**Background**
We sell beginners' flying toys online. Our buyers want a ready-to-fly mini quadcopter for the living room, with ring guards round its four rotors. Most returns in this class follow a crash in the first hour, a rotor fitted at the wrong corner, or damage in the parcel.

**Goals**
- It keeps itself level and holds its height.
- It flies for 6.9 minutes at a mean draw of 6.3 W from a 3.7 V supply.
- Its full lift is at least 1.5 times its flying weight.
- It answers our existing 38 kHz infrared hand controller at 10 m.
- Its rotors cannot touch a wall. A buyer can change a rotor by hand and see which corners it suits.
- Our repair desk can change a motor or the cell without soldering.

**Constraints**
- At most 100 mm wide, 90 mm long and 35 mm high, and 25 g in flight.
- It bears a hand pressing down on its top with 30 N, and 15 N inward on the side of a guard.
- It still flies after a fall of 1.5 m onto a wooden floor.
- It is charged without tools from our USB lead, which has a two-pole connector of 2.0 mm pitch. The cell stays captive unless a tool is used.
- It is used in dry rooms.
- 100,000 a year, at 8 euros ex works, for a shop price of 30 euros.
- The maker has a toolroom and shops for plastic and rubber moulding, die casting, turning, milling, stamping, die cutting, printing and electronic assembly. Regular suppliers deliver motors, cells, connectors, springs and fasteners.

# The design

**What 25 grams allows**

The mass limit and the lift ratio set the drive. At 25 g and 1.5 times the weight, each rotor has to lift 25 × 1.5 / 4 = 9.4 g. The energy is just as tight: 6.3 W for 6.9 minutes is 0.72 Wh, and a 3.7 V, 200 mAh cell holds 0.74 Wh. A larger cell adds weight to every other sum, so I take this one, a 25C pouch of 7 × 17.5 × 26 mm.

Brushless motors would last longer, but each needs a three-phase driver, and 8 euros will not carry four of those. A gear stage adds parts that hair can jam. I choose brushed coreless motors, 6 × 14 mm, with the propeller straight on the 0.8 mm shaft. I estimate 10 g of lift at 29,000 rpm, 1 A and 0.55 mN·m, which is also the motor's continuous torque.

The size limit would allow bigger rotors. With the same space between the rings, 100 mm of width gives propellers of about 36 mm. For a given lift, torque grows with diameter, so 9.4 g would take 0.55 × 0.94 × 35.8 / 30.8 = 0.60 mN·m, more than the motor gives continuously. I stay at 30.8 mm, in ducts 33 mm across at the belly.

Is 6.3 W enough to hover? At 21 g each rotor lifts 0.052 N over 745 mm², which ideally takes 0.28 W, or 1.1 W for all four. Motors and propellers together must then be about 18% efficient, which is plausible for this size but needs a flight test.

**Where the cell goes**

The rotor axes stand 53 mm apart across the craft and 39.5 mm along it. The wider gap leaves a spine between the ducts. I would like the cell inside it, on top of the circuit board. But the ducts flare upward, so the spine narrows: with 1 mm walls it is under 16 mm wide inside near the cell's top, and the cell is 17.5 mm wide. That would need a larger and heavier spine. So the flat circuit board lies in the spine and the cell hangs under the belly, between the motor pods.

**One moulding takes the crashes**

A shell screwed to a lower frame would be easier to mould, but its joint would lie in the path of every knock, and it would need more screws. I make spine, rings, struts, arms and motor pods as one piece. Polypropylene suits it: at about 0.9 g/cm³ it is lighter than ABS, and it bends where a stiffer plastic cracks. At 100,000 a year, injection moulding is the obvious process. I shape the piece so that the mould needs no slides: walls are drafted, and the pod windows and lead hooks form where steel shuts on steel at 3°. A pin gate sits in a dimple in each of the two webs between the rings, so the pip it leaves stays below the surface.

A ring alone is too weak. Squeezed by 15 N, it sees about 0.32 × 15 × 17.6 = 84 N·mm. In a section 2.8 mm high and about 1.75 mm wide that is some 60 MPa, twice the yield of polypropylene. So one 1.4 mm strut meets each ring only 15° from its widest point and passes part of the push on to the pod. A second strut and a channel-shaped arm, 3 mm wide, complete the three spokes.

The pods are also the legs. A hand pressing with 30 N puts 7.5 N on each. If the arm takes all of it and is held at both ends, it sees 7.5 × 12.4 / 2 = 47 N·mm, about 26 MPa at a section modulus of 1.8 mm³. That is close to yield, so it goes on the test list.

Each motor is pushed down into its pod until it stands on a ledge. A short land of 5.92 mm grips the 6.0 mm can, and four crush ribs keep it upright. Two windows cool it, and one of them lets its leads out. The leads climb the pod, pass over a hook and run in the channel under the arm into the body, out of the propeller's way.

**Propellers that come off before the motors**

There are two hands of propeller, one for each diagonal, both moulded in polypropylene with four blades 0.8 mm thick. Three narrow ribs in the bore grip the shaft. I aim for about 13 N, against about 37 N for the motor in its pod, so a pull by hand brings off the propeller alone. Both figures are estimates. Pips under the blades tell the hands apart: one pip goes with the red and blue leads, two with the white and black.

**Board, current and signal**

The flight board is two-layer FR4, 0.8 mm thick. It carries a controller, an inertial sensor for level flight, a barometer for height, a 3 V regulator and four motor switches, each with a shunt. A die-cut ring of open-cell foam surrounds the barometer, and a well in the frame's roof presses on it to keep out rotor draughts and light.

Full throttle takes about 3.9 A, just under 1 A for each motor. The battery connector is good for 4.5 A and the cell for 5 A. Four stalled motors would draw 4 × 1.9 = 7.6 A, so the firmware has to hold the total under 4.4 A and cut a stalled motor. I accept that dependence rather than carry a heavier connector and cell, but if the firmware hangs, they and the motors can overheat. So the flight board also needs a cut-off that opens the motors' supply on a lasting overload or stall without the firmware's help; its thresholds and delay have to be worked out, and it adds to the cost.

The motors plug into keyed 2.5 A sockets under the board. They cost more than soldered leads, but the repair desk needs them. The infrared receiver hangs below the front of the belly on sleeved leads, clear of the body, with its lens forward.

**The belly cover**

One polypropylene cover closes the body, clamps the board and carries the cell on two straps. Two 1.2 × 5 mm tapping screws hold it, so the cell stays captive without a tool. The battery socket looks down through the cover. The buyer pulls the plug to switch off, and joins it to the USB lead to charge.

**Assembly and service**

Motor leads are threaded through the pods and the motors pressed in. With the frame upside down, the tested board goes onto its pegs and the motor plugs into their sockets. The cell slides into the cover, the cover goes on, and two screws close it. Then the propellers are pressed on, with the motors backed up, and the battery plug goes in last. For service, the two screws give access to the cell and all the motor plugs.

**Check against the brief**

Protection against hung firmware is missed: the model below still lacks the motors' cut-off that I ask for in this text, and it can't be released until it has it.

- Size: met, 90 × 76.5 × 28.9 mm over rings, feet and spine.
- Mass, 25 g: I budget 21 g, but with walls thick enough to mould well it may reach about 23 g. To be weighed.
- Level flight and height hold: the sensors are there; to be tested with the firmware.
- Flight time: 0.74 Wh / 6.3 W = 7.0 minutes at 21 g, with almost nothing spare. At 23 g hover takes (23/21)^1.5 = 1.15 times the power, which leaves 6.1 minutes, a miss: the craft must then lose mass elsewhere or get a larger cell. To be tested.
- Lift: 40 g against 21 g is 1.9 times, or 1.7 at 23 g. It rests on the estimated 10 g per rotor; to be tested.
- Infrared at 10 m: to be tested, above all from behind, since the lens looks forward.
- Rotors clear of walls: met as drawn for flat walls and floors. In upright flight the tips run more than 1 mm inside the ducts. When the craft tips over, a flat wall that rests on the spine, 27.6 mm high beside the hubs, and on a ring's outer rim, at 20.1 mm, passes midway over the rotor's axis at about 23.8 mm. Hubs with a tall, pointed cap would reach 25.8 mm and touch it, so they end in a low dome at 22.8 mm, 1 mm under the wall. The blades reach 21.9 mm at 7 mm from the axis, where the wall is at 23.8 - 7 × 7.5 / 36 = 22.3 mm, so they clear it by about 0.4 mm, or under 0.3 mm when thrust lifts the rotor by its end play of 0.15 mm. The moulding tolerances have yet to be summed against that. The ducts are open above, and the blades rise nearly 2 mm over the rim near their roots, so fingers are not kept out from the top. The flight time leaves no mass for grilles, and a warning on the pack keeps no finger out. This stays open: the ducts need a guard on top, or the client must agree to open blades that pass the toy safety rules; that answer isn't in yet.
- Rotor change by hand, and telling the hands apart: the pips are drawn, 0.7 mm wide and 0.2 mm high, but black on black; whether a beginner sees them is to be tested. Pull-off force to be tested, with only 2.7 mm of hub over the rim to grip.
- Repair without soldering: met for the cell. The motors unplug, but easing a can out of its pod is to be tested.
- 30 N on top and 15 N on a guard: to be tested. The arms come close to yield under the hand, and how ring and strut share the push on a guard, and whether the ring then stays off the blades, has to be worked out before release.
- Fall of 1.5 m: to be tested.
- Damage in the parcel: no pack is in the model yet; it has to be designed and drop-tested.
- Charging and captive cell: met for the captive cell, with a screwed cover. The connector's 2.0 mm pitch matches, but the make, gender and polarity of the USB lead's connector have to be confirmed with the client.
- Dry rooms: met; pods and body are unsealed.
- 8 euros: not costed. Brushed direct drive, the single frame moulding without slides and the two-screw cover serve it.

design.py (build123d, millimetres) builds the pieces and their assembly, and ends with product, the parts list, where each made piece names the folder of its shop programs. Its other words: bodies: what moves as one, the first standing still; joins: how the copies of a body hold; joints: a tree, each at 0 in the pose drawn; flexible: thin and springy; cables: drawn only; order: each copy with the way it comes from, and how far; show: about six seconds of the product at work; yearly: how many are made in a year; spec: the ratings, loads, sizes and flows of such a product; drives: what moves each axis; balances: it walks, flies, swims or balances. Part 1 of 2:

FILE: design.py
"""Z is up, y runs along the spine, the battery socket is at the rear (-y)."""
import functools
import math

from build123d import *


# Rotor axes. Corners: side in x, side in y, hand (1 is anticlockwise from above), angle of the first blade
ROTOR_X, ROTOR_Y = 26.5, 19.75
CORNERS = {"front left": (-1, 1, -1, 131), "front right": (1, 1, 1, -11), "rear right": (1, -1, -1, 83), "rear left": (-1, -1, 1, -50)}

# Frame: rings and body
BELLY, RIM_TOP, SPINE_TOP = 17.3, 20.1, 28.9  # heights over the floor
RING_R, DUCT_R = 18.5, 16.5  # at the belly
OUTER_DRAFT, DUCT_DRAFT, DRAFT, RIB_DRAFT = 2, 7.4, 1, 0.55
SHUT_DRAFT = 3  # where the moulds' steel shuts on steel
FRONT, REAR = 1, -1
NOTCHES = {FRONT: (38, 5), REAR: (31.5, 12)}  # the hollow ends: angle of the flanks, radius between them
CROTCH_R = 1.5  # the blend between two rings
TOP_EDGE_R, LOW_EDGE_R = 0.45, 0.3
SPINE_HALF = ROTOR_X - DUCT_R  # where the spine's leaning side would meet the belly
CROWN_SWEEP = 31  # the crown's contours are arcs about a point this far past the middle
CROWN = [(9, SPINE_TOP), (17, 28.35), (23, 26.85), (29.5, 24.25), (36, 21.5), (41.3, RIM_TOP)]  # y, z
WEB = [(7.5, 26.2), (11.6, 25.2), (15.3, 24.05), (20, 22.8), (28, 21.25), (41, RIM_TOP)]  # x, z
LOUVRES = [(11.6, 23.65, 14.6, 24.25), (15.3, 22.65, 20, 22.8)]  # each ramp from under its lip (x, z) up to the web (x, z)
LOUVRE_GAP, LOUVRE_R, LOUVRE_DRAFT = 0.6, 19.5, 18
DIMPLE_X, DIMPLE_Z, DIMPLE_R, DIMPLE_DEPTH, PIP_R = 22.9, 22.15, 1.6, 0.35, 0.4  # a dimple in each web sinks the pip that a pin gate leaves
ROOF, WALL = 1, 1
LIP, WING_X, TIP_R = 0.8, 19.9, 1.4  # the rebate for the belly cover
HORN_ENDS = {FRONT: (25.8, 48), REAR: (10.7, 0)}  # where it ends in the horns: distance from the middle, direction

# Frame: pods, struts and arms, about the front right axis
POD_TOP, POD_WAIST, POD_SHOULDER = 16, 12.05, 2.3
POD_R, POD_TOP_R, POD_LOW_R, POD_SEAM = 3.9, 3.85, 3.75, 0.1  # the seam is a step at the waist
POD_BORE, LAND, BORE_DRAFT = 5.92, 1.4, 0.68  # a straight land over the ledge grips the can's lower end; the drafted bore above it clears the can
RIB_BORE, RIB_ANGLES = 5.8, (62, 118, 242, 298)  # crush ribs keep the can upright above the land
RIB = [(2.1, 0.36, 0), (11, 0.04, 0), (14.5, 0.03, 0.3)]  # height, width of the crest, lead-in
FOOT_R, FOOT_FLOOR, FOOT_HALF, FOOT_MARK = 1.2, 0.9, 2, 0.1  # an ejector leaves its mark in the sole
WINDOW_ANGLE, WINDOW_W, WINDOW_TOP, WINDOW_ARCH, WINDOW_FLARE = 117, 4, 7.1, 0.65, 1.2
ARM_ANGLE, STRUT_ANGLES = -135, (-15, 105)
STRUT_D, SPOKE_SLOPE = 1.4, 19.7
LUG_R, LUG_BACK_R, LUG_W, LUG_LOW = 16.35, 17.9, 4, 15.6
ARM_LUG_W, ARM_LUG_LOW = 5.2, 14.9
ARM_W, ARM_H, ARM_WALL = 3, 2.5, 0.75
JOG_END, JOG_SIDE = 8.1, 2.6  # the arm widens beside its hook
EYE_FROM, EYE_TO = 4.7, 7.3  # the opening over the hook
HOOK_LOW, HOOK_TIP = 9.9, 0.9

# Board mounts and screws
BOARD_Z, BOARD_T = 20, 0.8
BOARD_TOP = BOARD_Z + BOARD_T
POST_X, POST_Y, POST_D, PEG_D, PEG_OUT, PEG_HOLE = 5.6, 12.5, 1.8, 1.1, 0.6, 1.2  # the pegs' points stand out of the board
BOARD_HALF_X, BOARD_FRONT, BOARD_REAR, BOARD_ARC_R, BOARD_NOTCH_W = 14, 22.4, -25.9, 18.3, 1.4
POSTS = [(sx * POST_X, sy * POST_Y) for sx, sy, _, _ in CORNERS.values()]
SOCKET_POSTS = [(s * 4, -24.3) for s in (1, -1)]  # behind the socket, they take the plug's push and pull
PIN_PRELOAD = 0.2  # the cover's four middle pins are this much too long, and its plate springs them against the board
PEGS = [(POST_X, POST_Y), (-POST_X, -POST_Y)]
SCREW_D, SCREW_L, SCREW_HEAD_D, SCREW_HEAD_H = 1.2, 5, 2.3, 1
SCREW_Y = {FRONT: 21, REAR: -24.5}  # each clamps the board between a cup of the cover and a boss of the frame
BOSS_D, PILOT_D, PILOT_DEPTH = 2.8, 0.9, 4

# The barometer stands free in a ring of open-cell foam; a well in the roof closes the ring, and keeps light and draughts out
BAROMETER_Y, PAD_D, PAD_HOLE, PAD_T, PAD_SQUEEZE = 8.4, 11, 5, 3, 1
WELL_D, WELL_WALL = 8.8, 0.75

# Belly cover
COVER_T, PLAY = 0.8, 0.1
CUP_D, COUNTERBORE_D, SCREW_SEAT = 3.8, 2.6, 19.1
CAGE_HALF, CAGE_LOW, CAGE_DRAFT = 8.95, 8.9, 0.6  # inside half width; underside of the straps, which leaves the cell 0.6 to swell
STRAPS = [(-9.5, -5.5), (1.3, 5.1)]
LEAF_END, DOME_D, LEAF_PRELOAD = 3.2, 5.4, 0.5  # between the straps the plate is a leaf, whose dome presses the cell onto them with 0.7 N
CAGE_SKIRT = [(4.8, 0), (3.9, 4.4), (1.1, 5.3)]  # how far the wall runs past a strap, at a depth under the belly
POCKET_X, POCKET_HALF, POCKET_LOW = 14.6, 5.9, 15.3
LEAD_SLOT_W, LEAD_SLOT_END = 2.2, 21.6  # lets a motor's leads in; the end is measured from its axis
SLOT_X, SLOT_Y, SLOT_W, SLOT_L = 6.45, -21.4, 2, 6.8
SOCKET_Y, RECEIVER_Y, PORT_W, PORT_L = -20.2, 15.2, 6.6, 5.2  # openings for the socket and the receiver
STOP_W, STOP_T, STOP_H, GUSSET_X, GUSSET_L = 14, 0.9, 5, 5.2, 3  # the battery's front stop

# Propeller, z from the hub's lower face
PROP_Z, PROP_R = 16.6, 15.4
HUB_R, HUB_BARREL, HUB_H, HUB_WALL = 3.5, 4.7, 6.2, 0.7  # a flat wall that rests on spine and rim clears the hub by 1
PROP_BORE, PROP_BOSS_D, PROP_BOSS_Z = 0.82, 2.2, 0.4  # for a 0.8 shaft
LOBE_BORE, LOBE_W = 0.71, 0.16  # three narrow crush ribs grip it with about 13 N, a third of what holds the motor in its pod
VENT_D = 0.5  # from the shoulder that the shaft stops on to the hub's tip
# Blade sections: span, leading edge (across, up), trailing edge (across, up)
BLADE = [(1.7, 2.1, 4.55, -1.45, 0.35), (3.6, 3.4, 4.85, -1.45, 0.55), (6, 3.9, 5, -1.45, 0.85), (8.5, 3.75, 4.6, -1.45, 1.15),
         (11, 3.2, 4.05, -1.55, 1.5), (13.3, 2.5, 3.6, -1.7, 1.8), (15.6, 1.7, 3.25, -1.85, 2.05)]
BLADE_T = 0.8
BLADE_FULLNESS = [(0, 0.5), (0.25, 0.95), (0.5, 1), (0.75, 1), (1, 0.6)]  # share of the chord, share of the thickness
BLADES, CAMBER = 4, 0.06
MARK_R, MARK_H = 0.45, 0.2

# Coreless motor 6 x 14, z from the can's front face
MOTOR_Z, MOTOR_D, MOTOR_L, SHAFT_D, SHAFT_OUT, NOSE_D, NOSE_H = 16.1, 6, 14, 0.8, 4.5, 2.2, 0.4
CAN_T, CAP_H, CAP_PLUG = 0.3, 0.5, 2.2
CRIMPS, CRIMP_W, CRIMP_DEPTH = 4, 0.5, 0.2
SLEEVE_BORE, MAGNET_D, MAGNET_TOP, MAGNET_L, BUSH_L = 1.6, 4.2, -0.8, 8.7, 1.2
COIL_D, COIL_T, COIL_TOP, COIL_L, COMMUTATOR_D, BRUSH_D = 5.1, 0.3, -1.2, 9.6, 1.4, 0.2
BRUSH_POST, BRUSH_Z = 1.7, -11.8
END_PLAY = 0.15  # how far the propeller's thrust lifts the rotor, until its collar bears on the lower bush

# Battery, connector and receiver
CELL_W, CELL_T, CELL_L, CELL_FRONT, TAPE_L = 17.5, 7, 21, 12.3, 5
CELL_TOP = CAGE_LOW + COVER_T + CELL_T  # it lies on the straps
BUFFER_Y = CELL_FRONT - CELL_L - TAPE_L - 0.2  # its rear stop, a channel that hangs from the frame's roof through board and cover
BUFFER_W, BUFFER_L, BUFFER_WALL, BUFFER_LOW = 5.4, 2.3, 0.8, 13.5
SOCKET_W, SOCKET_L, SOCKET_H, SOCKET_PITCH, PLUG_OUT = 5.9, 4.5, 6, 2, 2  # JST PH pattern, two poles
PIN_OFFSET, PIN_TAIL, PLUG_GRIP = 0.55, 3.4, 0.04  # the pins stand off the housing's middle; the plug's flanks are tight in it
RECEIVER_W, RECEIVER_T, RECEIVER_H, RECEIVER_PITCH, LENS_D = 5, 2.8, 6.95, 2.54, 4
RECEIVER_DROP = 9.4
PLUG_IN, SOCKET_WALL, PIN_W, SLEEVE_D = 4.85, 0.55, 0.5, 1
VOLTS, MOTOR_AMPS = 3.7, 1

# The motors' sockets under the board: Molex Pico-EZmate, two poles. The leads leave outward
MOTOR_SOCKET_X, MOTOR_SOCKET_Y = 7.55, 2.65
MOTOR_SOCKET_L, MOTOR_SOCKET_W, MOTOR_SOCKET_H, MOTOR_PITCH = 4.5, 4.2, 1.55, 1.2
MOTOR_PLUG_L, MOTOR_PLUG_W, MOTOR_PLUG_H, MOTOR_KEY_W, CONTACT_L, CONTACT_T = 3.5, 3.2, 1.25, 2.2, 1.6, 0.2
MOTOR_SOCKETS = {corner: Pos(sx * MOTOR_SOCKET_X, sy * MOTOR_SOCKET_Y, BOARD_Z) * Rot(0, 0, 90 - 90 * sx) for corner, (sx, sy, _, _) in CORNERS.items()}
PLUS, MINUS = 1, -1  # the side of a socket on which each pole lies; plus is its pin 1
LEAD_COLOURS = {-1: {PLUS: "red", MINUS: "blue"}, 1: {PLUS: "white", MINUS: "black"}}  # by the motor's hand

# Leads. A motor's two, about its axis (r, angle, z): out of the window, up the pod, over the hook, along the arm, through the cover, round to the plug
LEAD_D, BATTERY_LEAD_D = 0.6, 1.4
MOTOR_LEADS = [[(1, 53.5, 1.75), (2.85, 135, 1.75), (4.05, 154.5, 2.65), (4.35, 184, 4.65), (4.3, 221, 7.95), (4.45, 229.5, 10.75), (6, 228.5, 12.3),
                (10.5, 225, 13.7), (15.5, 223.7, 16), (17.6, 223.8, 16.7), (19.7, 224, 18.1), (21.9, 226, 18.9)],
               [(1.65, 47, 1.75), (2.8, 112, 1.7), (4.15, 141, 2.75), (4.35, 178, 5.4), (4.3, 210.5, 8.25), (4.45, 221, 10.75), (5.95, 222.5, 12.55),
                (10.5, 225, 14.5), (15.55, 226.3, 16.2), (17.6, 226.2, 16.7), (19.7, 226.5, 18), (22.2, 229.5, 18.8)]]
# The battery's two (x, y, z), of fine-stranded silicone wire: from the cell's rear left corner in a tight loop to the plug
BATTERY_LEADS = [[(-7.1, -13.2, 15.2), (-9.4, -15.2, 13.2), (-9.5, -15.8, 10.2), (-6, -15.7, 7.9), (-2.2, -17.8, 8.7)],
                 [(-5.3, -13.2, 15.1), (-8.1, -16.6, 13.9), (-8.7, -17.3, 10.6), (-5.1, -17.6, 7.1), (-0.4, -17.9, 7.6)]]

# Holes for leads in the board
SOCKET_HOLE, RECEIVER_HOLE = 0.75, 0.9
SOCKET_PINS = [(s * SOCKET_PITCH / 2, SOCKET_Y + PIN_OFFSET) for s in (-1, 1)]
RECEIVER_PINS = [(k * RECEIVER_PITCH, RECEIVER_Y) for k in (-1, 0, 1)]  # pins 1 to 3 (output, ground, supply) as it hangs, lens forward

MIN = (Align.CENTER, Align.CENTER, Align.MIN)
MAX = (Align.CENTER, Align.CENTER, Align.MAX)
AXES = [(sx * ROTOR_X, sy * ROTOR_Y) for sx, sy, _, _ in CORNERS.values()]
FAR = 50


def tan(degrees):
    return math.tan(math.radians(degrees))


def polar(r, degrees):
    return Vector(r * math.cos(math.radians(degrees)), r * math.sin(math.radians(degrees)))


def spoke_z(r):
    """Height of the middle of the struts and arms at a radius from the rotor's axis."""
    return POD_WAIST + (r - POD_R) * tan(SPOKE_SLOPE)


def four(shape):
    """A shape of the front right quarter, and its three mirror images."""
    pair = [shape, shape.mirror(Plane.YZ)]
    return pair + [half.mirror(Plane.XZ) for half in pair]


def turned(points):
    """A solid of revolution about z, through (r, z) corners."""
    with BuildPart() as solid:
        with BuildSketch(Plane.XZ):
            Polygon(*points, align=None)
        revolve(axis=Axis.Z)
    return solid.part


def slab(points, y0, y1):
    """A prism from y0 to y1, through (x, z) corners."""
    with BuildPart() as solid:
        with BuildSketch(Plane.XZ.offset(-y0)):
            Polygon(*points, align=None)
        extrude(amount=y1 - y0, dir=(0, 1, 0))
    return solid.part


# ---------------------------------------------------------------- frame
def plan(inset=0.0):
    """The outline from above: four rings, a hollow end at front and rear, a blend at each side."""
    centre, ring, crotch = Vector(ROTOR_X, ROTOR_Y), RING_R - inset, CROTCH_R + inset
    crotch_centre = Vector(ROTOR_X + math.sqrt((ring + crotch) ** 2 - ROTOR_Y ** 2), 0)
    side, tip, c = crotch_centre - Vector(crotch, 0), centre + Vector(ring, 0), centre + (crotch_centre - centre).normalized() * ring
    left = lambda p: Vector(-p.X, p.Y)
    with BuildLine() as outline:
        for s, (flank, radius) in NOTCHES.items():
            normal, notch = polar(1, 90 + flank), radius + inset
            notch_centre = Vector(0, (centre.dot(normal) + ring + notch) / normal.Y)
            a, b, end = notch_centre - normal * notch, centre + normal * ring, notch_centre - Vector(0, notch)
            ThreePointArc(-left(c) * s, side * s, c * s)
            ThreePointArc(c * s, tip * s, b * s)
            Line(b * s, a * s)
            ThreePointArc(a * s, end * s, left(a) * s)
            Line(left(a) * s, left(b) * s)
            ThreePointArc(left(b) * s, left(tip) * s, left(c) * s)
    return Face(outline.wire())


def ducts(wall=0.0):
    """The four flaring air passages, each wider by wall."""
    low, high = BELLY - 3, SPINE_TOP + 1
    cone = turned([(0, low), *[(DUCT_R + wall + (z - BELLY) * tan(DUCT_DRAFT), z) for z in (low, high)], (0, high)])
    return four(Pos(ROTOR_X, ROTOR_Y) * Rot(0, 0, 180) * cone)


def over_crown(drop=0.0):
    """What lies above the two arched ends of the spine."""
    with BuildPart() as air:
        with BuildSketch(Plane.YZ):
            with BuildLine():
                line = [(y + CROWN_SWEEP, z - drop) for y, z in CROWN]
                Spline(*line, tangents=[(1, 0), (1, 0)])
                Polyline(line[-1], (2 * FAR, line[-1][1]), (2 * FAR, FAR), (line[0][0], FAR), line[0])
            make_face()
        revolve(axis=Axis.Z, revolution_arc=120)
    front = Pos(0, -CROWN_SWEEP) * Rot(0, 0, -60) * air.part
    return [front, front.mirror(Plane.XZ)]


def spine_side(z, wall=0.0):
    return SPINE_HALF - wall - (z - BELLY) * tan(DUCT_DRAFT)


def upper_edges(solid):
    """The creases between a solid's top and its drafted walls."""
    tops = [e for f in solid.faces() if f.normal_at().Z > 0.5 for e in f.edges()]
    walls = [e for f in solid.faces() if 0.01 < f.normal_at().Z < 0.5 for e in f.edges()]
    return [e for e in tops if any(e.is_same(w) for w in walls)]


def blank():
    """The outline drawn up to the full height, with the four ducts through it."""
    with BuildPart() as body:
        extrude(Pos(0, 0, BELLY) * plan(), amount=SPINE_TOP - BELLY, taper=OUTER_DRAFT)
        add(ducts(), mode=Mode.SUBTRACT)
    return body.part


def saddle():
    """The spine, which runs out into the outer half of each ring."""
    side = slab([(spine_side(0), 0), (FAR, 0), (FAR, FAR), (spine_side(FAR), FAR)], -ROTOR_Y, ROTOR_Y)
    flat = slab([(ROTOR_X, RIM_TOP), (FAR, RIM_TOP), (FAR, FAR), (ROTOR_X, FAR)], -FAR, FAR)
    with BuildPart() as body:
        add(blank())
        for air in (side, side.mirror(Plane.YZ), flat, flat.mirror(Plane.YZ), *over_crown()):
            add(air, mode=Mode.SUBTRACT)
        fillet(upper_edges(body.part), TOP_EDGE_R)
    return body.part


def web():
    """The sloping web on the right, which runs out into the inner half of two rings."""
    with BuildPart() as body:
        with BuildSketch(Plane.XZ):
            with BuildLine():
                Spline(*WEB, tangents=[(1, -0.25), (1, 0)])
                Polyline(WEB[-1], (FAR, RIM_TOP), (FAR, 0), (WEB[0][0], 0), WEB[0])
            make_face()
        extrude(amount=ROTOR_Y, both=True)
        add(blank(), mode=Mode.INTERSECT)
        fillet(upper_edges(body.part), TOP_EDGE_R)
    return body.part


@functools.cache
def skin():
    """Spine, webs and rings as one full solid."""
    right = web()
    with BuildPart() as body:
        add(saddle())
        add([right, right.mirror(Plane.YZ)])
        fillet(body.faces().sort_by(Axis.Z)[0].edges(), LOW_EDGE_R)
    return body.part


def belly_bounds(inset=0.0):
    """How far the rebate reaches into the two webs and the four horns."""
    right = []
    for s, (reach, angle) in HORN_ENDS.items():
        ends = [(((reach - inset) - y * math.sin(math.radians(angle))) / math.cos(math.radians(angle)), s * y) for y in (ROTOR_Y, ROTOR_Y + 13)]
        right += [(WING_X - inset, s * ROTOR_Y), *ends][::-s]
    right = right[::-1]
    return Face(Wire.make_polygon(right + [(-x, y) for x, y in right[::-1]]))


def room(wall=WALL, roof=ROOF):
    """The hollow under spine and webs. Where it meets a louvre's recess, it opens the slot."""
    (_, low1, _, _), (_, low2, _, _) = LOUVRES
    (lip1, high1), (lip2, high2) = WEB[1:3]
    slot1, slot2 = (lip + LOUVRE_GAP + (ROOF - roof) / 2 for lip in (lip1, lip2))
    ceiling = [(spine_side(FAR, roof), FAR), (spine_side(WEB[0][1] - roof, roof), WEB[0][1] - 0.2 - roof), (slot1, high1 - 0.15 - roof), (slot1 + 0.05, low1 + 0.1 - roof),
               (slot2, high2 + 0.1 - roof), (slot2 + 0.05, low2 - roof), (FAR, low2 - roof), (FAR, FAR)]
    side = slab(ceiling, -ROTOR_Y, ROTOR_Y)
    with BuildPart() as hollow:
        extrude(Pos(0, 0, BELLY) * plan(wall), amount=SPINE_TOP - BELLY - roof, taper=OUTER_DRAFT)
        extrude(Pos(0, 0, BELLY) * belly_bounds(wall - LIP + PLAY), amount=SPINE_TOP - BELLY, taper=DRAFT, mode=Mode.INTERSECT)
        for solid in (side, side.mirror(Plane.YZ), *ducts(wall), *over_crown(roof)):
            add(solid, mode=Mode.SUBTRACT)
    return hollow.part


def belly_outline(play=0.0):
    """The rebate in the frame's belly; with play, the cover that lies in it."""
    with BuildSketch() as outline:
        add(belly_bounds(play))
        add(plan(LIP + play), mode=Mode.INTERSECT)
        with Locations(AXES):
            Circle(DUCT_R + LIP + play, mode=Mode.SUBTRACT)
        fillet([v for v in outline.vertices() if abs(v.X) > WING_X - 1 or 7 < abs(v.X) < WING_X and abs(v.Y) > ROTOR_Y + 2], TIP_R - play)
    return outline.sketch


def louvre(lip, low, end, high):
    """The recess over one louvre's ramp."""
    cheek = turned([(0, low - 1), *[(LOUVRE_R - dz * tan(LOUVRE_DRAFT), low + dz) for dz in (-1, 5)], (0, low + 5)])
    ramp = [(lip, low), (2 * end - lip, 2 * high - low), (2 * end - lip, low + 4), (lip - 4 * tan(OUTER_DRAFT), low + 4)]
    with BuildPart() as recess:
        add(slab(ramp, -ROTOR_Y / 2, ROTOR_Y / 2))
        with Locations((ROTOR_X, ROTOR_Y), (ROTOR_X, -ROTOR_Y)):
            add(cheek, mode=Mode.SUBTRACT)
    return recess.part


def crush_rib():
    """On the x axis of a motor's bore: a straight crest between drafted flanks."""
    depth = 0.3
    with BuildPart() as rib:
        for z, crest, back in RIB:
            with BuildSketch(Plane.XY.offset(z)):
                x, half = RIB_BORE / 2 + back, crest / 2
                Polygon((x, half), (x, -half), (x + depth, -half - depth), (x + depth, half + depth), align=None)
        loft(ruled=True)
    return rib.part


def window_back(z):
    """How far a window's back lies from the pod's axis. Here the mould's two halves shut on each other."""
    return FOOT_HALF + (z - FOOT_FLOOR) * tan(SHUT_DRAFT)


def pod():
    """The motor's tube, with its window along x."""
    seat, ledge = POD_BORE / 2, MOTOR_Z - MOTOR_L
    throat, clear = ledge + LAND + 0.4, MOTOR_D / 2 + 0.02
    mouth = clear + (POD_TOP - throat) * tan(BORE_DRAFT)
    with BuildPart() as tube:
        with BuildSketch(Plane.XZ):
            with BuildLine():
                Spline((FOOT_R, 0), (POD_LOW_R, POD_SHOULDER), tangents=[(1, 0), (0.25, 1)])
                Polyline((POD_LOW_R, POD_SHOULDER), (POD_R + POD_SEAM, POD_WAIST + POD_SEAM), (POD_R, POD_WAIST + POD_SEAM), (POD_TOP_R, POD_TOP), (mouth + 0.2, POD_TOP),
                         (mouth, POD_TOP - 0.3), (clear, throat), (seat, ledge + LAND), (seat, ledge), (0, ledge), (0, FOOT_MARK), (FOOT_R - FOOT_MARK, FOOT_MARK), (FOOT_R, 0))
            make_face()
        revolve(axis=Axis.Z)
        for angle in RIB_ANGLES:
            add(crush_rib(), rotation=(0, 0, angle))
        with BuildSketch(Plane.YZ):
            with BuildLine():
                half, spring = WINDOW_W / 2, FOOT_FLOOR + WINDOW_ARCH
                ThreePointArc((-half, spring), (0, FOOT_FLOOR), (half, spring))
                Polyline((half, spring), (half, ledge + 1), (-half, ledge + 1), (-half, spring))
            make_face()
        extrude(amount=POD_R, both=True, mode=Mode.SUBTRACT)
        with BuildPart(mode=Mode.SUBTRACT):
            for way in (0, 180):
                for z in (-1, WINDOW_TOP):
                    with BuildSketch(Plane.XY.rotated((0, 0, way)).offset(z)):
                        side = half + (WINDOW_TOP - z) * tan(DRAFT)
                        back, front = window_back(z), window_back(z) + POD_R - FOOT_HALF
                        Polygon((back, -side), (front, -side - WINDOW_FLARE), (front + 1, 0), (front, side + WINDOW_FLARE), (back, side), align=None)
                loft(ruled=True)
    return tube.part


def lug(width, low, back):
    """The ear under a ring, on the x axis, that takes a strut or an arm."""
    half, flare = width / 2, 1
    with BuildPart() as ear:
        with BuildSketch(Plane.YZ.offset(LUG_R - 1)):
            Polygon((-half + 0.2, low), (half - 0.2, low), (half + 0.1, BELLY - 0.5), (half + flare, BELLY + 0.05), (half + flare, RIM_TOP),
                    (-half - flare, RIM_TOP), (-half - flare, BELLY + 0.05), (-half - 0.1, BELLY - 0.5), align=None)
            fillet([v for v in vertices() if v.Y < BELLY], 0.6)
        extrude(amount=3)
        add(turned([(LUG_R + 0.05, low - 1), (DUCT_R + 0.4, low - 1), (back, BELLY + 0.1), (back, BELLY + 1.3), (DUCT_R + 0.3, BELLY + 1.3), (LUG_R + 0.05, BELLY + 0.2), (LUG_R, spoke_z(LUG_R))]), mode=Mode.INTERSECT)
    return ear.part


def strut():
    """A round strut along x, from the pod's wall up to its lug."""
    start, end, r = POD_R - 0.45, LUG_R + 0.3, STRUT_D / 2
    length = math.hypot(end - start, spoke_z(end) - spoke_z(start))
    with BuildPart() as rod:
        with BuildSketch(Plane.XZ):
            Polygon((0, 0), (r + 0.3, 0), (r, 1.3), (r, length - 1.1), (r + 0.2, length), (0, length), align=None)
            fillet([v for v in vertices() if 1 < v.Y < length - 1], 1.5)
        revolve(axis=Axis.Z)
    return Pos(start, 0, spoke_z(start)) * Rot(0, 90 - SPOKE_SLOPE, 0) * rod.part


def channel(grow=0.0):
    """The leads' way under an arm."""
    half, roof = ARM_W / 2 - ARM_WALL + grow, ARM_H / 2 - ARM_WALL + grow
    return slab([(POD_R - 0.3, 0), (DUCT_R + 1, 0), (DUCT_R + 1, spoke_z(LUG_R) + roof), (LUG_R, spoke_z(LUG_R) + roof), (POD_R - 0.3, spoke_z(POD_R - 0.3) + roof)], -half, half)


def eye():
    """The opening in an arm through which its hook is moulded."""
    low, near, far = HOOK_LOW + ARM_WALL / 2, ARM_WALL - ARM_W / 2 + 0.03, JOG_SIDE - ARM_WALL - 0.25
    with BuildPart() as opening:
        for z in (low, RIM_TOP):
            with BuildSketch(Plane.XY.offset(z)):
                lean = (z - low) * tan(SHUT_DRAFT)
                with Locations((EYE_FROM - lean, near - lean)):
                    Rectangle(EYE_TO - EYE_FROM + 2 * lean, far - near + 2 * lean, align=Align.MIN)
        loft(ruled=True)
    return opening.part


def hook():
    """Hangs from one wall of an arm and reaches under its channel."""
    outer, inner, top = 0.1 - ARM_W / 2, ARM_WALL - ARM_W / 2, spoke_z(EYE_TO) - ARM_H / 2 + 0.2
    lean = (top - HOOK_LOW) * tan(OUTER_DRAFT)
    with BuildPart() as finger:
        with BuildSketch(Plane.YZ.offset(EYE_FROM)):
            Polygon((outer + 0.05, HOOK_LOW), (HOOK_TIP, HOOK_LOW), (HOOK_TIP, HOOK_LOW + ARM_WALL), (inner + 0.08, HOOK_LOW + ARM_WALL), (inner - 0.02, top), (outer - 0.02, top), align=None)
            fillet([v for v in vertices() if v.Y < HOOK_LOW + 0.1], 0.3)
        extrude(amount=EYE_TO - EYE_FROM)
        near, far = EYE_FROM + 0.1, EYE_TO - 0.1
        add(slab([(near + lean, HOOK_LOW), (far - lean, HOOK_LOW), (far, top), (near, top)], -ARM_W, ARM_W), mode=Mode.INTERSECT)
    return finger.part


def arm():
    """The channel arm along x, with the hook that keeps the leads in it."""
    half, start, end = ARM_W / 2, 2, LUG_R + 0.45
    levels = []
    for dz in (-ARM_H / 2, 0, ARM_H / 2):  # widest at the mould's parting
        lean = abs(dz) * tan(OUTER_DRAFT)
        corners = [(start, lean - half), (end, lean - half), (end, half - lean), (JOG_END + 0.2 - lean, half - lean), (JOG_END - lean, JOG_SIDE - lean), (start, JOG_SIDE - lean)]
        levels.append(Face(Wire.make_polygon([(x, y, spoke_z(x) + dz) for x, y in corners])))
    with BuildPart() as beam:
        loft(levels, ruled=True)
        add(lug(ARM_LUG_W, ARM_LUG_LOW, DUCT_R + LIP - 0.05))
        add(channel(), mode=Mode.SUBTRACT)
        add(eye(), mode=Mode.SUBTRACT)
        add(hook())
        Cylinder(POD_BORE / 2 + 0.35, 2 * FAR, mode=Mode.SUBTRACT)
    return beam.part


def nacelle():
    """The front right pod with its arm, its two struts and their lugs."""
    with BuildPart() as spider:
        add(pod(), rotation=(0, 0, WINDOW_ANGLE))
        add(arm(), rotation=(0, 0, ARM_ANGLE))
        for angle in STRUT_ANGLES:
            add(strut(), rotation=(0, 0, angle))
            add(lug(LUG_W, LUG_LOW, LUG_BACK_R), rotation=(0, 0, angle))
    return Pos(ROTOR_X, ROTOR_Y) * spider.part


def mounts():
    """The board's six posts, two with pegs, the two screw bosses, and the well over the barometer."""
    peg, rim = PEG_D / 2, BOARD_TOP + PAD_T - PAD_SQUEEZE
    outer, inner, lean = WELL_D / 2, WELL_D / 2 - WELL_WALL, (SPINE_TOP - rim) * tan(DRAFT)
    with BuildPart() as inside:
        with Locations([(x, y, BOARD_TOP) for x, y in POSTS + SOCKET_POSTS]):
            Cone(POST_D / 2, POST_D / 2 + 0.1, SPINE_TOP - BOARD_TOP, align=MIN)
        with Locations(PEGS):
            add(turned([(0, BOARD_Z - PEG_OUT), (peg - 0.2, BOARD_Z - PEG_OUT), (peg, BOARD_Z), (peg, BOARD_TOP), (0, BOARD_TOP)]))
        for s, y in SCREW_Y.items():
            with Locations((0, y, BOARD_TOP)):
                Cone(BOSS_D / 2, BOSS_D / 2 + 0.15, SPINE_TOP - BOARD_TOP, align=MIN)
            add(slab([(-0.8, BOARD_TOP), (0.8, BOARD_TOP), (0.95, SPINE_TOP), (-0.95, SPINE_TOP)], *sorted((y, y + s * BOSS_D))))
        with Locations((0, BAROMETER_Y)):
            add(turned([(inner, rim), (outer, rim), (outer + lean, SPINE_TOP), (inner - lean, SPINE_TOP)]))
        add(room(WALL / 2, ROOF / 2), mode=Mode.INTERSECT)
    return inside.part


def buffer():
    """The battery's rear stop. The cover's plate backs it; its tip is bevelled to find the board, the cover and the battery's end."""
    top = SPINE_TOP - ROOF
    with BuildPart() as post:
        with BuildSketch(Plane.XY.offset(BUFFER_LOW)):
            with Locations((0, BUFFER_Y - BUFFER_L / 2)):
                Rectangle(BUFFER_W, BUFFER_L)
            with Locations((0, BUFFER_Y - BUFFER_L / 2 - BUFFER_WALL)):
                Rectangle(BUFFER_W - 2 * BUFFER_WALL, BUFFER_L, mode=Mode.SUBTRACT)
        extrude(amount=top - BUFFER_LOW, taper=-RIB_DRAFT)
        chamfer(post.edges().group_by(Axis.Z)[0].filter_by(Axis.Y).filter_by(lambda e: abs(e.center().X) > BUFFER_W / 2 - 0.1), 0.3)
        with BuildSketch(Plane.YZ):
            Polygon((BUFFER_Y + 0.5, BUFFER_LOW + 0.8), (BUFFER_Y - 0.3, BUFFER_LOW), (BUFFER_Y + 0.5, BUFFER_LOW), align=None)
            Polygon((BUFFER_Y - BUFFER_WALL - 0.3, BUFFER_LOW), (BUFFER_Y - BUFFER_L - 0.5, BUFFER_LOW + 3), (BUFFER_Y - BUFFER_L - 0.5, BUFFER_LOW), align=None)
        extrude(amount=BUFFER_W, both=True, mode=Mode.SUBTRACT)
    return post.part


@functools.cache
def make_frame():
    with BuildPart() as frame:
        add(skin())
        add(room(), mode=Mode.SUBTRACT)
        for sizes in LOUVRES:
            recess = louvre(*sizes)
            add([recess, recess.mirror(Plane.YZ)], mode=Mode.SUBTRACT)
        with Locations([(s * DIMPLE_X, 0, DIMPLE_Z - DIMPLE_DEPTH) for s in (1, -1)]):
            Sphere(DIMPLE_R, align=MIN, mode=Mode.SUBTRACT)
            Cylinder(PIP_R, 2 * DIMPLE_DEPTH)
        add(four(nacelle()))
        extrude(Pos(0, 0, BELLY - PLAY) * belly_outline(), amount=COVER_T + PLAY, dir=(0, 0, 1), mode=Mode.SUBTRACT)
        add(mounts())
        add(buffer())
        with Locations([(0, y, BOARD_TOP) for y in SCREW_Y.values()]):
            Cone(CUP_D / 2 + PLAY, CUP_D / 2, BOARD_TOP - BELLY, align=MAX, mode=Mode.SUBTRACT)
            Cone(PILOT_D / 2 + 0.025, PILOT_D / 2 - 0.025, PILOT_DEPTH, align=MIN, mode=Mode.SUBTRACT)
            Cone(SCREW_D / 2 + 0.1, PILOT_D / 2, 0.3, align=MIN, mode=Mode.SUBTRACT)
    return frame.part


# ---------------------------------------------------------------- belly cover
def strap_opening(y0, y1):
    """The room over a strap, up through the plate."""
    low, high = CAGE_LOW + COVER_T, BELLY + COVER_T + 1
    with BuildPart() as opening:
        for z in (low, high):
            with BuildSketch(Plane.XY.offset(z)):
                with Locations((0, (y0 + y1) / 2)):
                    Rectangle(2 * (CAGE_HALF + (z - low) * tan(CAGE_DRAFT)), y1 - y0 + 2 * (z - low) * tan(SHUT_DRAFT))
        loft(ruled=True)
    return opening.part


def pocket_room(grow=0.0):
    """The inside of the right side pocket."""
    inner, outer = CAGE_HALF + COVER_T + 0.2 - grow, POCKET_X - COVER_T + grow
    return slab([(inner, POCKET_LOW + COVER_T - grow), (outer, POCKET_LOW + COVER_T - grow), (outer, BOARD_Z), (inner, BOARD_Z)], COVER_T - POCKET_HALF - grow, POCKET_HALF - COVER_T + grow)


def lead_slots():
    """The four gaps in the plate through which the motor leads rise to the board."""
    slot = slab([(DUCT_R, BELLY), (LEAD_SLOT_END, BELLY), (LEAD_SLOT_END, BOARD_Z), (DUCT_R, BOARD_Z)], -LEAD_SLOT_W / 2, LEAD_SLOT_W / 2)
    return four(Pos(ROTOR_X, ROTOR_Y) * Rot(0, 0, ARM_ANGLE) * slot)


def front_stop():
    """The wall in front of the battery, with two gussets."""
    low, lean = BELLY - STOP_H, STOP_H * tan(DRAFT)
    with BuildPart() as stop:
        with BuildSketch(Plane.XY.offset(BELLY)):
            with Locations((0, CELL_FRONT + STOP_T / 2)):
                Rectangle(STOP_W, STOP_T + lean)
        extrude(amount=-STOP_H, taper=DRAFT)
        fillet(stop.edges().group_by(Axis.Z)[0].filter_by(Axis.Y), 1.5)
        for x in (GUSSET_X, -GUSSET_X):
            with BuildPart():
                for z, length, thick in ((low + 0.5, 0.1, COVER_T - lean), (BELLY, GUSSET_L, COVER_T + lean)):
                    with BuildSketch(Plane.XY.offset(z)):
                        with Locations((x, CELL_FRONT + STOP_T / 2)):
                            Rectangle(thick, STOP_T / 2 + length, align=(Align.CENTER, Align.MIN))
                loft(ruled=True)
    return stop.part


def dome():
    """The leaf's smooth pad, as it stands before the cell lifts it."""
    tip = CELL_TOP - LEAF_PRELOAD
    with BuildPart() as pad:
        with BuildSketch(Plane.XZ):
            with BuildLine():
                TangentArc((0, tip), (DOME_D / 2, BELLY), tangent=(1, 0))
                Polyline((DOME_D / 2, BELLY), (0, BELLY), (0, tip))
            make_face()
        revolve(axis=Axis.Z)
    return pad.part


@functools.cache
def make_belly_cover():
    top, strap_top, lean = BELLY + COVER_T, CAGE_LOW + COVER_T, (BELLY - CAGE_LOW) * tan(CAGE_DRAFT)
    outside = lambda z: CAGE_HALF + lean + COVER_T + (z - CAGE_LOW) * tan(CAGE_DRAFT)
    (rear, leaf_from), (leaf_to, front) = STRAPS
    leaf_y = (leaf_from + leaf_to) / 2
    skirt = [(past, BELLY - depth) for past, depth in CAGE_SKIRT]
    with BuildPart() as cover:
        # battery cage: a drafted block, cut to the walls' outline and opened between and beside the straps
        with BuildSketch(Plane.YZ) as wall:
            Polygon(*[(rear - past, z) for past, z in skirt], (rear, CAGE_LOW), (front, CAGE_LOW), *[(front + past, z) for past, z in skirt[::-1]], align=None)
            fillet([v for v in wall.vertices() if strap_top < v.Y < BELLY - 1], 0.6)
        extrude(amount=2 * CAGE_HALF, both=True)
        with BuildSketch(Plane.XZ) as block:
            Polygon(*[(s * outside(z), z) for s, z in ((-1, CAGE_LOW), (1, CAGE_LOW), (1, top), (-1, top))], align=None)
            fillet([v for v in block.vertices() if v.Y < BELLY], 0.9)
        extrude(amount=FAR, both=True, mode=Mode.INTERSECT)
        for y0, y1 in ((-FAR, rear), (leaf_from, leaf_to), (front, FAR)):
            add(slab([(-CAGE_HALF - lean, 0), (CAGE_HALF + lean, 0), (CAGE_HALF + lean, CAGE_LOW), (CAGE_HALF, BELLY), (-CAGE_HALF, BELLY), (-CAGE_HALF - lean, CAGE_LOW)], y0, y1), mode=Mode.SUBTRACT)
        # plate, side pockets under the motors' leads, and the battery's stop
        extrude(Pos(0, 0, BELLY) * belly_outline(PLAY), amount=COVER_T, dir=(0, 0, 1))
        pocket_from = CAGE_HALF + COVER_T / 2
        with BuildSketch(Plane.XY.offset(POCKET_LOW)) as pockets:
            with Locations([(s * (POCKET_X + pocket_from) / 2, 0) for s in (1, -1)]):
                Rectangle(POCKET_X - pocket_from, 2 * POCKET_HALF)
            fillet([v for v in pockets.vertices() if abs(v.X) > POCKET_X - 1], 0.8)
        extrude(amount=BELLY - POCKET_LOW)
        add(front_stop())
        add([pocket_room(), pocket_room().mirror(Plane.YZ)], mode=Mode.SUBTRACT)
        add(lead_slots(), mode=Mode.SUBTRACT)
        # the straps are moulded through openings in the plate; the strip between these is cut free at one end
        add([strap_opening(*strap) for strap in STRAPS], mode=Mode.SUBTRACT)
        add(slab([(LEAF_END, BELLY), (CAGE_HALF, BELLY), (CAGE_HALF, top), (LEAF_END, top)], leaf_from, leaf_to), mode=Mode.SUBTRACT)
        with Locations((0, leaf_y)):
            add(dome())
        # screw cups, and pins that press the board onto its posts; the middle ones are hollow, and clear the pegs
        for places, across, extra in ((POSTS, PEG_HOLE + 2 * COVER_T, PIN_PRELOAD), (SOCKET_POSTS, POST_D, 0)):
            with Locations([(x, y, top) for x, y in places]):
                Cone(across / 2 + 0.1, across / 2, BOARD_Z + extra - top, align=MIN)
        with Locations([(x, y, top) for x, y in POSTS]):
            Cone(PEG_HOLE / 2, PEG_HOLE / 2 + PLAY, BOARD_Z + PIN_PRELOAD - top, align=MIN, mode=Mode.SUBTRACT)
        with Locations([(0, y, top) for y in SCREW_Y.values()]):
            Cone(CUP_D / 2, CUP_D / 2 - 0.05, BOARD_Z - top, align=MIN)
        with Locations([(0, y, SCREW_SEAT) for y in SCREW_Y.values()]):
            Cylinder(COUNTERBORE_D / 2, SCREW_SEAT - BELLY, align=MAX, mode=Mode.SUBTRACT)
            Cylinder(SCREW_D / 2 + PLAY, 4, mode=Mode.SUBTRACT)
        with BuildSketch(Plane.XY.offset(BELLY)):
            with Locations((0, RECEIVER_Y + LENS_D / 4), (0, SOCKET_Y)):
                RectangleRounded(PORT_W, PORT_L, 0.3)
            with Locations((0, BUFFER_Y - BUFFER_L / 2)):
                Rectangle(BUFFER_W + 3 * PLAY, BUFFER_L + 3 * PLAY)
            with Locations((SLOT_X, SLOT_Y), (-SLOT_X, SLOT_Y)):
                RectangleRounded(SLOT_W, SLOT_L, 0.8)
        extrude(amount=COVER_T, mode=Mode.SUBTRACT)
    return cover.part


# ---------------------------------------------------------------- propellers
def camber_line(row, share):
    """A point on a blade section's middle line (0 the trailing edge, 1 the leading edge), and the normal there."""
    span, lead_y, lead_z, trail_y, trail_z = row
    chord = Vector(0, lead_y - trail_y, lead_z - trail_z)
    up = Vector(0, -chord.Z, chord.Y)
    return Vector(span, trail_y, trail_z) + chord * share + up * (4 * CAMBER * share * (1 - share)), up.normalized()


def blade():
    """One blade along x, for a rotor that turns anticlockwise."""
    sections = []
    for row in BLADE:
        faces = []
        for side in (1, -1):
            points = []
            for share, full in BLADE_FULLNESS:
                middle, up = camber_line(row, share)
                points.append(middle + Vector(0, 0, side * full * BLADE_T / 2 / up.Z))
            faces.append(points)
        back, face = faces
        sections.append(Wire([Edge.make_spline(back), Edge.make_line(back[-1], face[-1]), Edge.make_spline(face[::-1]), Edge.make_line(face[0], back[0])]))
    with BuildPart() as wing:
        add(Solid.make_loft(sections))
        Cylinder(PROP_R, 2 * HUB_H, mode=Mode.INTERSECT)
    return wing.part


def hand_mark(row):
    """A low, round pip under a blade, at the middle of one of its sections."""
    middle, up = camber_line(row, 0.5)
    return Pos(middle - Vector(0, 0, BLADE_T / 2 / up.Z) + up * (MARK_R - MARK_H)) * Sphere(MARK_R, mode=Mode.PRIVATE)


def rotor(marks):
    """A propeller that turns anticlockwise, with so many pips."""
    boss, skirt = PROP_BOSS_D / 2, HUB_R - HUB_WALL
    with BuildPart() as propeller:
        with BuildSketch(Plane.XZ):
            with BuildLine():
                TangentArc((0, HUB_H), (HUB_R, HUB_BARREL), tangent=(1, 0))
                Polyline((HUB_R, HUB_BARREL), (HUB_R, 0), (0, 0), (0, HUB_H))
            make_face()
        revolve(axis=Axis.Z)
        with PolarLocations(0, BLADES):
            add(blade())
        with PolarLocations(0, 2):
            add([hand_mark(row) for row in BLADE[2:2 + marks]])
        # cored from below round the boss
        add(turned([(0, 0), (skirt, 0), (skirt - 0.1, HUB_BARREL - 0.8), (skirt - 0.5, HUB_BARREL), (boss + 0.1, HUB_BARREL), (boss, PROP_BOSS_Z), (0, PROP_BOSS_Z)]), mode=Mode.SUBTRACT)
        bore, vent, shoulder = PROP_BORE / 2, VENT_D / 2, MOTOR_Z + SHAFT_OUT - PROP_Z
        add(turned([(0, PROP_BOSS_Z), (bore + 0.2, PROP_BOSS_Z), (bore, PROP_BOSS_Z + 0.3), (bore, shoulder), (vent, shoulder), (vent, HUB_H - 0.3), (vent + 0.25, HUB_H + 0.3), (0, HUB_H + 0.3)]), mode=Mode.SUBTRACT)
        with BuildPart():
            add(turned([(bore, PROP_BOSS_Z + 0.4), (LOBE_BORE / 2, PROP_BOSS_Z + 0.9), (LOBE_BORE / 2, shoulder), (bore + 0.1, shoulder), (bore + 0.1, PROP_BOSS_Z + 0.4)]))
            with BuildSketch():
                with PolarLocations(bore, 3):
                    Rectangle(bore, LOBE_W)
            extrude(amount=HUB_H, mode=Mode.INTERSECT)
    return propeller.part


@functools.cache
def make_propeller_anticlockwise():
    return rotor(marks=2)


@functools.cache
def make_propeller_clockwise():
    with BuildPart() as propeller:
        add(mirror(rotor(marks=1), Plane.XZ, mode=Mode.PRIVATE))
    return propeller.part


# ---------------------------------------------------------------- board and its pad
def board_outline():
    with BuildSketch() as outline:
        with Locations((0, (BOARD_FRONT + BOARD_REAR) / 2)):
            Rectangle(2 * BOARD_HALF_X, BOARD_FRONT - BOARD_REAR)
        with Locations(AXES):
            Circle(BOARD_ARC_R, mode=Mode.SUBTRACT)
        with Locations([(0, y + s * BOARD_NOTCH_W / 2) for s, y in SCREW_Y.items()]):
            SlotOverall(2 * BOARD_NOTCH_W, BOARD_NOTCH_W, rotation=90, mode=Mode.SUBTRACT)
        fillet([v for v in outline.vertices() if abs(v.X) > BOSS_D], 0.8)
        with Locations(PEGS):
            Circle(PEG_HOLE / 2, mode=Mode.SUBTRACT)
        with Locations((0, BUFFER_Y - BUFFER_L / 2)):
            RectangleRounded(BUFFER_W + 0.7, BUFFER_L + 0.7, 0.5, mode=Mode.SUBTRACT)
    return outline.sketch


def make_flight_board():
    with BuildPart() as board:
        extrude(board_outline(), amount=BOARD_T, dir=(0, 0, 1))
        with Locations(SOCKET_PINS):
            Hole(SOCKET_HOLE / 2)
        with Locations(RECEIVER_PINS):
            Hole(RECEIVER_HOLE / 2)
    return board.part


def make_barometer_pad():
    with BuildPart() as pad:
        with BuildSketch():
            Circle(PAD_D / 2)
            Circle(PAD_HOLE / 2, mode=Mode.SUBTRACT)
        extrude(amount=PAD_T)
    return pad.part


# ---------------------------------------------------------------- bought: coreless motor
def ring(outer, inner, top, length):
    with BuildPart() as tube:
        with Locations((0, 0, top)):
            Cylinder(outer / 2, length, align=MAX)
            Cylinder(inner / 2, length, align=MAX, mode=Mode.SUBTRACT)
    return tube.part


def crimps():
    """The dents that lock the end cap in the can."""
    with BuildPart() as dents:
        with Locations((0, 0, CAP_H - MOTOR_L)), PolarLocations(MOTOR_D / 2, CRIMPS):
            Box(2 * CRIMP_DEPTH, CRIMP_W, 2 * CAP_H)
    return dents.part


def make_motor_can():
    """The drawn can, with the sleeve that carries magnet and bushes."""
    with BuildPart() as can:
        Cylinder(MOTOR_D / 2, MOTOR_L - CAP_H, align=MAX)
        fillet(can.edges().group_by(Axis.Z)[-1], 0.4)
        with Locations((0, 0, -CAN_T)):
            Cylinder(MOTOR_D / 2 - CAN_T, MOTOR_L, align=MAX, mode=Mode.SUBTRACT)
        add(ring(NOSE_D, SLEEVE_BORE, NOSE_H, NOSE_H - MAGNET_TOP + MAGNET_L))
        Hole(SLEEVE_BORE / 2)
        add(crimps(), mode=Mode.SUBTRACT)
    return can.part


def make_motor_magnet():
    return ring(MAGNET_D, NOSE_D, MAGNET_TOP, MAGNET_L)


def make_motor_bush():
    return ring(SLEEVE_BORE, SHAFT_D + 0.04, 0, BUSH_L)

def make_motor_end_cap():
    """The plastic cap with two brush posts; the shaft's end bears on its floor."""
    with BuildPart() as cap:
        with Locations((0, 0, -MOTOR_L)):
            Cylinder(MOTOR_D / 2 - 0.05, CAP_H, align=MIN)
        chamfer(cap.edges().group_by(Axis.Z)[0], 0.2)
        add(crimps(), mode=Mode.SUBTRACT)
        add(ring(MOTOR_D - 2 * CAN_T, MOTOR_D - 2 * CAN_T - 1, CAP_H + CAP_PLUG - MOTOR_L, CAP_PLUG))
        with Locations([(s * BRUSH_POST, s * (COMMUTATOR_D + BRUSH_D) / 2, CAP_H - MOTOR_L) for s in (1, -1)]):
            Box(0.8, 0.8, BRUSH_Z - BRUSH_D / 2 + MOTOR_L - CAP_H, align=MIN)
    return cap.part


def make_motor_brush():
    with BuildPart() as brush:
        with Locations((BRUSH_POST, (COMMUTATOR_D + BRUSH_D) / 2, BRUSH_Z)):
            Box(BRUSH_POST + 0.6, BRUSH_D, BRUSH_D, align=(Align.MAX, Align.CENTER, Align.CENTER))
    return brush.part


def make_motor_shaft():
    with BuildPart() as shaft:
        with Locations((0, 0, SHAFT_OUT)):
            Cylinder(SHAFT_D / 2, SHAFT_OUT + MOTOR_L - CAP_H - 0.03, align=MAX)
        chamfer(shaft.edges().filter_by(GeomType.CIRCLE), 0.1)
    return shaft.part


def make_motor_coil():
    return ring(COIL_D, COIL_D - 2 * COIL_T, COIL_TOP, COIL_L)


def make_motor_commutator():
    """The commutator, the disc that carries the coil, and over it the collar that takes the propeller's thrust."""
    collar, disc = MAGNET_TOP - MAGNET_L - END_PLAY, COIL_TOP - COIL_L
    with BuildPart() as commutator:
        add(ring(COIL_D - 2 * COIL_T, SHAFT_D, disc + 0.6, 0.6))
        add(ring(COMMUTATOR_D, SHAFT_D, disc, 1.8))
        add(ring(COMMUTATOR_D, SHAFT_D, collar, collar - disc))
    return commutator.part


def contacts():
    """The two blades in a motor's socket."""
    with BuildPart() as blades:
        with Locations([(0, pole * MOTOR_PITCH / 2, MOTOR_PLUG_H - MOTOR_SOCKET_H) for pole in (PLUS, MINUS)]):
            Box(CONTACT_L, CONTACT_T, MOTOR_PLUG_H - 0.4, align=MAX)
    return blades.part


def make_motor_socket():
    """Stands on z = 0, the board's underside, and opens downward. The gap toward +x keys the plug and lets its leads out."""
    with BuildPart() as socket:
        Box(MOTOR_SOCKET_L, MOTOR_SOCKET_W, MOTOR_SOCKET_H, align=MAX)
        with Locations((0, 0, -MOTOR_SOCKET_H)):
            Box(MOTOR_PLUG_L, MOTOR_PLUG_W, MOTOR_PLUG_H, align=MIN, mode=Mode.SUBTRACT)
            Box(MOTOR_SOCKET_L, MOTOR_KEY_W, MOTOR_PLUG_H, align=(Align.MIN, Align.CENTER, Align.MIN), mode=Mode.SUBTRACT)
        add(contacts())
    return socket.part


def make_motor_plug():
    """In the socket's coordinates."""
    with BuildPart() as plug:
        with Locations((0, 0, -MOTOR_SOCKET_H)):
            Box(MOTOR_PLUG_L, MOTOR_PLUG_W + PLUG_GRIP, MOTOR_PLUG_H, align=MIN)
            chamfer(plug.edges().group_by(Axis.Z)[-1], 0.3)
            Box(MOTOR_SOCKET_L / 2, MOTOR_KEY_W - PLAY, MOTOR_PLUG_H, align=(Align.MIN, Align.CENTER, Align.MIN))
        add(contacts(), mode=Mode.SUBTRACT)
    return plug.part


# ---------------------------------------------------------------- bought: battery, connector, receiver, screw
def make_battery_cell():
    with BuildPart() as cell:
        Box(CELL_W, CELL_L, CELL_T, align=(Align.CENTER, Align.MAX, Align.MAX))
        fillet(cell.edges().filter_by(Axis.Y), 1.8)
        fillet(cell.faces().sort_by(Axis.Y)[-1].edges(), 1.2)
    return cell.part


def make_battery_head():
    """The tabs and the protection board, under black tape."""
    with BuildPart() as head:
        with Locations((0, -CELL_L, -CELL_T / 2)):
            Box(CELL_W - 1.2, TAPE_L, CELL_T - 0.2, align=(Align.CENTER, Align.MAX, Align.CENTER))
        fillet(head.edges().filter_by(Axis.X).group_by(Axis.Y)[0], 2.6)
        fillet(head.edges().filter_by(lambda e: abs(e.center().X) > CELL_W / 3 and e.center().Y < -CELL_L - 0.1), 0.8)
    return head.part


def make_battery_socket():
    """Stands on z = 0, the board's underside, and opens downward."""
    with BuildPart() as socket:
        Box(SOCKET_W, SOCKET_L, SOCKET_H, align=MAX)
        with Locations((0, 0, -SOCKET_H)):
            Box(SOCKET_W - 2 * SOCKET_WALL, SOCKET_L - 2 * SOCKET_WALL, PLUG_IN, align=MIN, mode=Mode.SUBTRACT)
            with Locations((0, SOCKET_L / 2)):
                Box(1.2, 1.2, PLUG_IN - 1, align=MIN, mode=Mode.SUBTRACT)  # keyway
        with Locations([(s * SOCKET_PITCH / 2, PIN_OFFSET, PIN_TAIL) for s in (1, -1)]):
            Box(PIN_W, PIN_W, PIN_TAIL + SOCKET_H - 1, align=MAX)
    return socket.part


def make_battery_plug():
    """In the socket's coordinates."""
    with BuildPart() as plug:
        with Locations((0, 0, -SOCKET_H - PLUG_OUT)):
            Box(SOCKET_W - 2 * SOCKET_WALL + PLUG_GRIP, SOCKET_L - 2 * SOCKET_WALL, PLUG_OUT + PLUG_IN, align=MIN)
            Box(SOCKET_W - 0.1, SOCKET_L, 0.8, align=MIN)  # grip flange
            with Locations((0, SOCKET_L / 2 - 0.5)):
                Box(1, 1, PLUG_OUT + PLUG_IN - 1.2, align=MIN)  # key
        with Locations([(s * SOCKET_PITCH / 2, PIN_OFFSET, PLUG_IN - SOCKET_H) for s in (1, -1)]):
            Box(PIN_W, PIN_W, PLUG_IN, align=MAX, mode=Mode.SUBTRACT)
    return plug.part


def make_receiver():
    """Hangs from z = 0, the board's underside, on three sleeved leads; the lens looks forward."""
    with BuildPart() as receiver:
        with Locations((0, 0, -RECEIVER_DROP)):
            Box(RECEIVER_W, RECEIVER_T, RECEIVER_H, align=MAX)
        chamfer(receiver.edges().filter_by(Axis.Z), 0.2)
        with Locations((0, RECEIVER_T / 2, LENS_D / 2 + 0.4 - RECEIVER_DROP - RECEIVER_H)):
            Sphere(LENS_D / 2, arc_size3=180, align=None)
        with Locations([(k * RECEIVER_PITCH, 0) for k in (-1, 0, 1)]):
            Cylinder(SLEEVE_D / 2, RECEIVER_DROP + 1, align=MAX)
            Cylinder(PIN_W / 2, BOARD_T + 1, align=MIN)
    return receiver.part


def make_screw():
    with BuildPart() as screw:
        Cylinder(SCREW_HEAD_D / 2, SCREW_HEAD_H, align=MIN)
        fillet(screw.edges().group_by(Axis.Z)[-1], 0.45)
        add(turned([(0, 0), (0, -SCREW_L), (0.1, -SCREW_L), (SCREW_D / 2, 0.96 - SCREW_L), (SCREW_D / 2, 0)]))
        with Locations((0, 0, SCREW_HEAD_H)):
            for angle in (0, 90):
                Box(1.3, 0.3, 0.55, rotation=(0, 0, angle), align=MAX, mode=Mode.SUBTRACT)
    return screw.part


# ---------------------------------------------------------------- cables
def laid(points, end):
    """A lead's smooth way through these points; it enters its plug along end."""
    steps = [(b - a).normalized() for a, b in zip(points, points[1:])]
    headings = [steps[0], *[(a + b).normalized() for a, b in zip(steps, steps[1:])], end]
    return [["frame", list(at), list(heading)] for at, heading in zip(points, headings)]


def motor_lead(corner, pole):
    """The lead that ends on that pole of the motor's plug. The first of the two ways leads to the pole that lies farther from the middle."""
    sx, sy, _, _ = CORNERS[corner]
    end = (MOTOR_SOCKETS[corner] * Pos(MOTOR_SOCKET_L / 2, pole * MOTOR_PITCH / 2, MOTOR_PLUG_H / 2 - MOTOR_SOCKET_H)).position
    way = [Vector(ROTOR_X, ROTOR_Y, z) + polar(r, angle) for r, angle, z in MOTOR_LEADS[0 if abs(end.Y) > MOTOR_SOCKET_Y else 1]]
    return laid([Vector(sx * p.X, sy * p.Y, p.Z) for p in way] + [end], Vector(-sx, 0, 0))


def battery_lead(k):
    """Lead 0 is the red one."""
    return laid([Vector(p) for p in BATTERY_LEADS[k]] + [Vector(*SOCKET_PINS[k], BOARD_Z - SOCKET_H - PLUG_OUT)], Vector(0, 0, 1))


if __name__ == "__main__":
    propellers = {1: make_propeller_anticlockwise(), -1: make_propeller_clockwise()}
    can, magnet, bush, cap, brush = make_motor_can(), make_motor_magnet(), make_motor_bush(), make_motor_end_cap(), make_motor_brush()
    shaft, coil, commutator, screw = make_motor_shaft(), make_motor_coil(), make_motor_commutator(), make_screw()
    motor_socket, motor_plug = make_motor_socket(), make_motor_plug()
    motors = [Pos(x, y, MOTOR_Z) for x, y in AXES]
    hands = [hand for _, _, hand, _ in CORNERS.values()]
    hubs = [Pos(sx * ROTOR_X, sy * ROTOR_Y, PROP_Z) * Rot(0, 0, angle) for sx, sy, _, angle in CORNERS.values()]
    assembly = Compound(children=[
        Location() * make_frame(),  # Frame-1
        Location() * make_belly_cover(),  # Belly cover-1
        *[hub * propellers[hand] for hub, hand in zip(hubs, hands) if hand < 0],  # Propeller clockwise
        *[hub * propellers[hand] for hub, hand in zip(hubs, hands) if hand > 0],  # Propeller anticlockwise
        *[place * can for place in motors],  # Motor can
        *[place * magnet for place in motors],  # Motor magnet
        *[place * Pos(0, 0, z) * bush for place in motors for z in (NOSE_H, MAGNET_TOP - MAGNET_L + BUSH_L)],  # Motor bush
        *[place * cap for place, hand in zip(motors, hands) if hand < 0],  # Motor cap black
        *[place * cap for place, hand in zip(motors, hands) if hand > 0],  # Motor cap white
        *[place * Rot(0, 0, angle) * brush for place in motors for angle in (0, 180)],  # Motor brush
        *[place * shaft for place in motors],  # Motor shaft
        *[place * coil for place in motors],  # Motor coil
        *[place * commutator for place in motors],  # Motor commutator
        Pos(0, 0, BOARD_Z) * make_flight_board(),  # Flight board-1
        Pos(0, BAROMETER_Y, BOARD_TOP) * make_barometer_pad(),  # Barometer pad-1
        *[place * motor_socket for place in MOTOR_SOCKETS.values()],  # Motor socket
        *[place * motor_plug for place in MOTOR_SOCKETS.values()],  # Motor plug
        Pos(0, SOCKET_Y, BOARD_Z) * make_battery_socket(),  # Battery socket-1
        Pos(0, RECEIVER_Y, BOARD_Z) * make_receiver(),  # Infrared receiver-1
        Pos(0, CELL_FRONT, CELL_TOP) * make_battery_cell(),  # Battery cell-1
        Pos(0, CELL_FRONT, CELL_TOP) * make_battery_head(),  # Battery head-1
        Pos(0, SOCKET_Y, BOARD_Z) * make_battery_plug(),  # Battery plug-1
        *[Pos(0, y, SCREW_SEAT) * Rot(180, 0, 0) * screw for y in SCREW_Y.values()],  # Screw
    ])

MOTOR = "coreless motor 6 x 14, shaft 0.8, 3.7 V, 1 A, 57000 rpm without load"
BATTERY = "lithium polymer pouch cell 7 x 17.5 x 26, 3.7 V, 200 mAh, 25C, with protection board and leads"


def propeller_of(n):
    return f"Propeller {'clockwise' if n % 2 else 'anticlockwise'}-{(n + 1) // 2}"


def rotor_of(n):
    return [f"Motor shaft-{n}", f"Motor coil-{n}", f"Motor commutator-{n}"]


def motor_of(n):
    cap = f"Motor cap {'black' if n % 2 else 'white'}-{(n + 1) // 2}"
    return [f"Motor can-{n}", f"Motor magnet-{n}", cap, *[f"Motor {part}-{k}" for part in ("bush", "brush") for k in (2 * n - 1, 2 * n)], *rotor_of(n)]


ROTORS = list(enumerate(CORNERS, 1))
UP, DOWN = [0, 0, 1], [0, 0, -1]
product = {
    "name": "Quadcopter",
    "yearly": 100000,
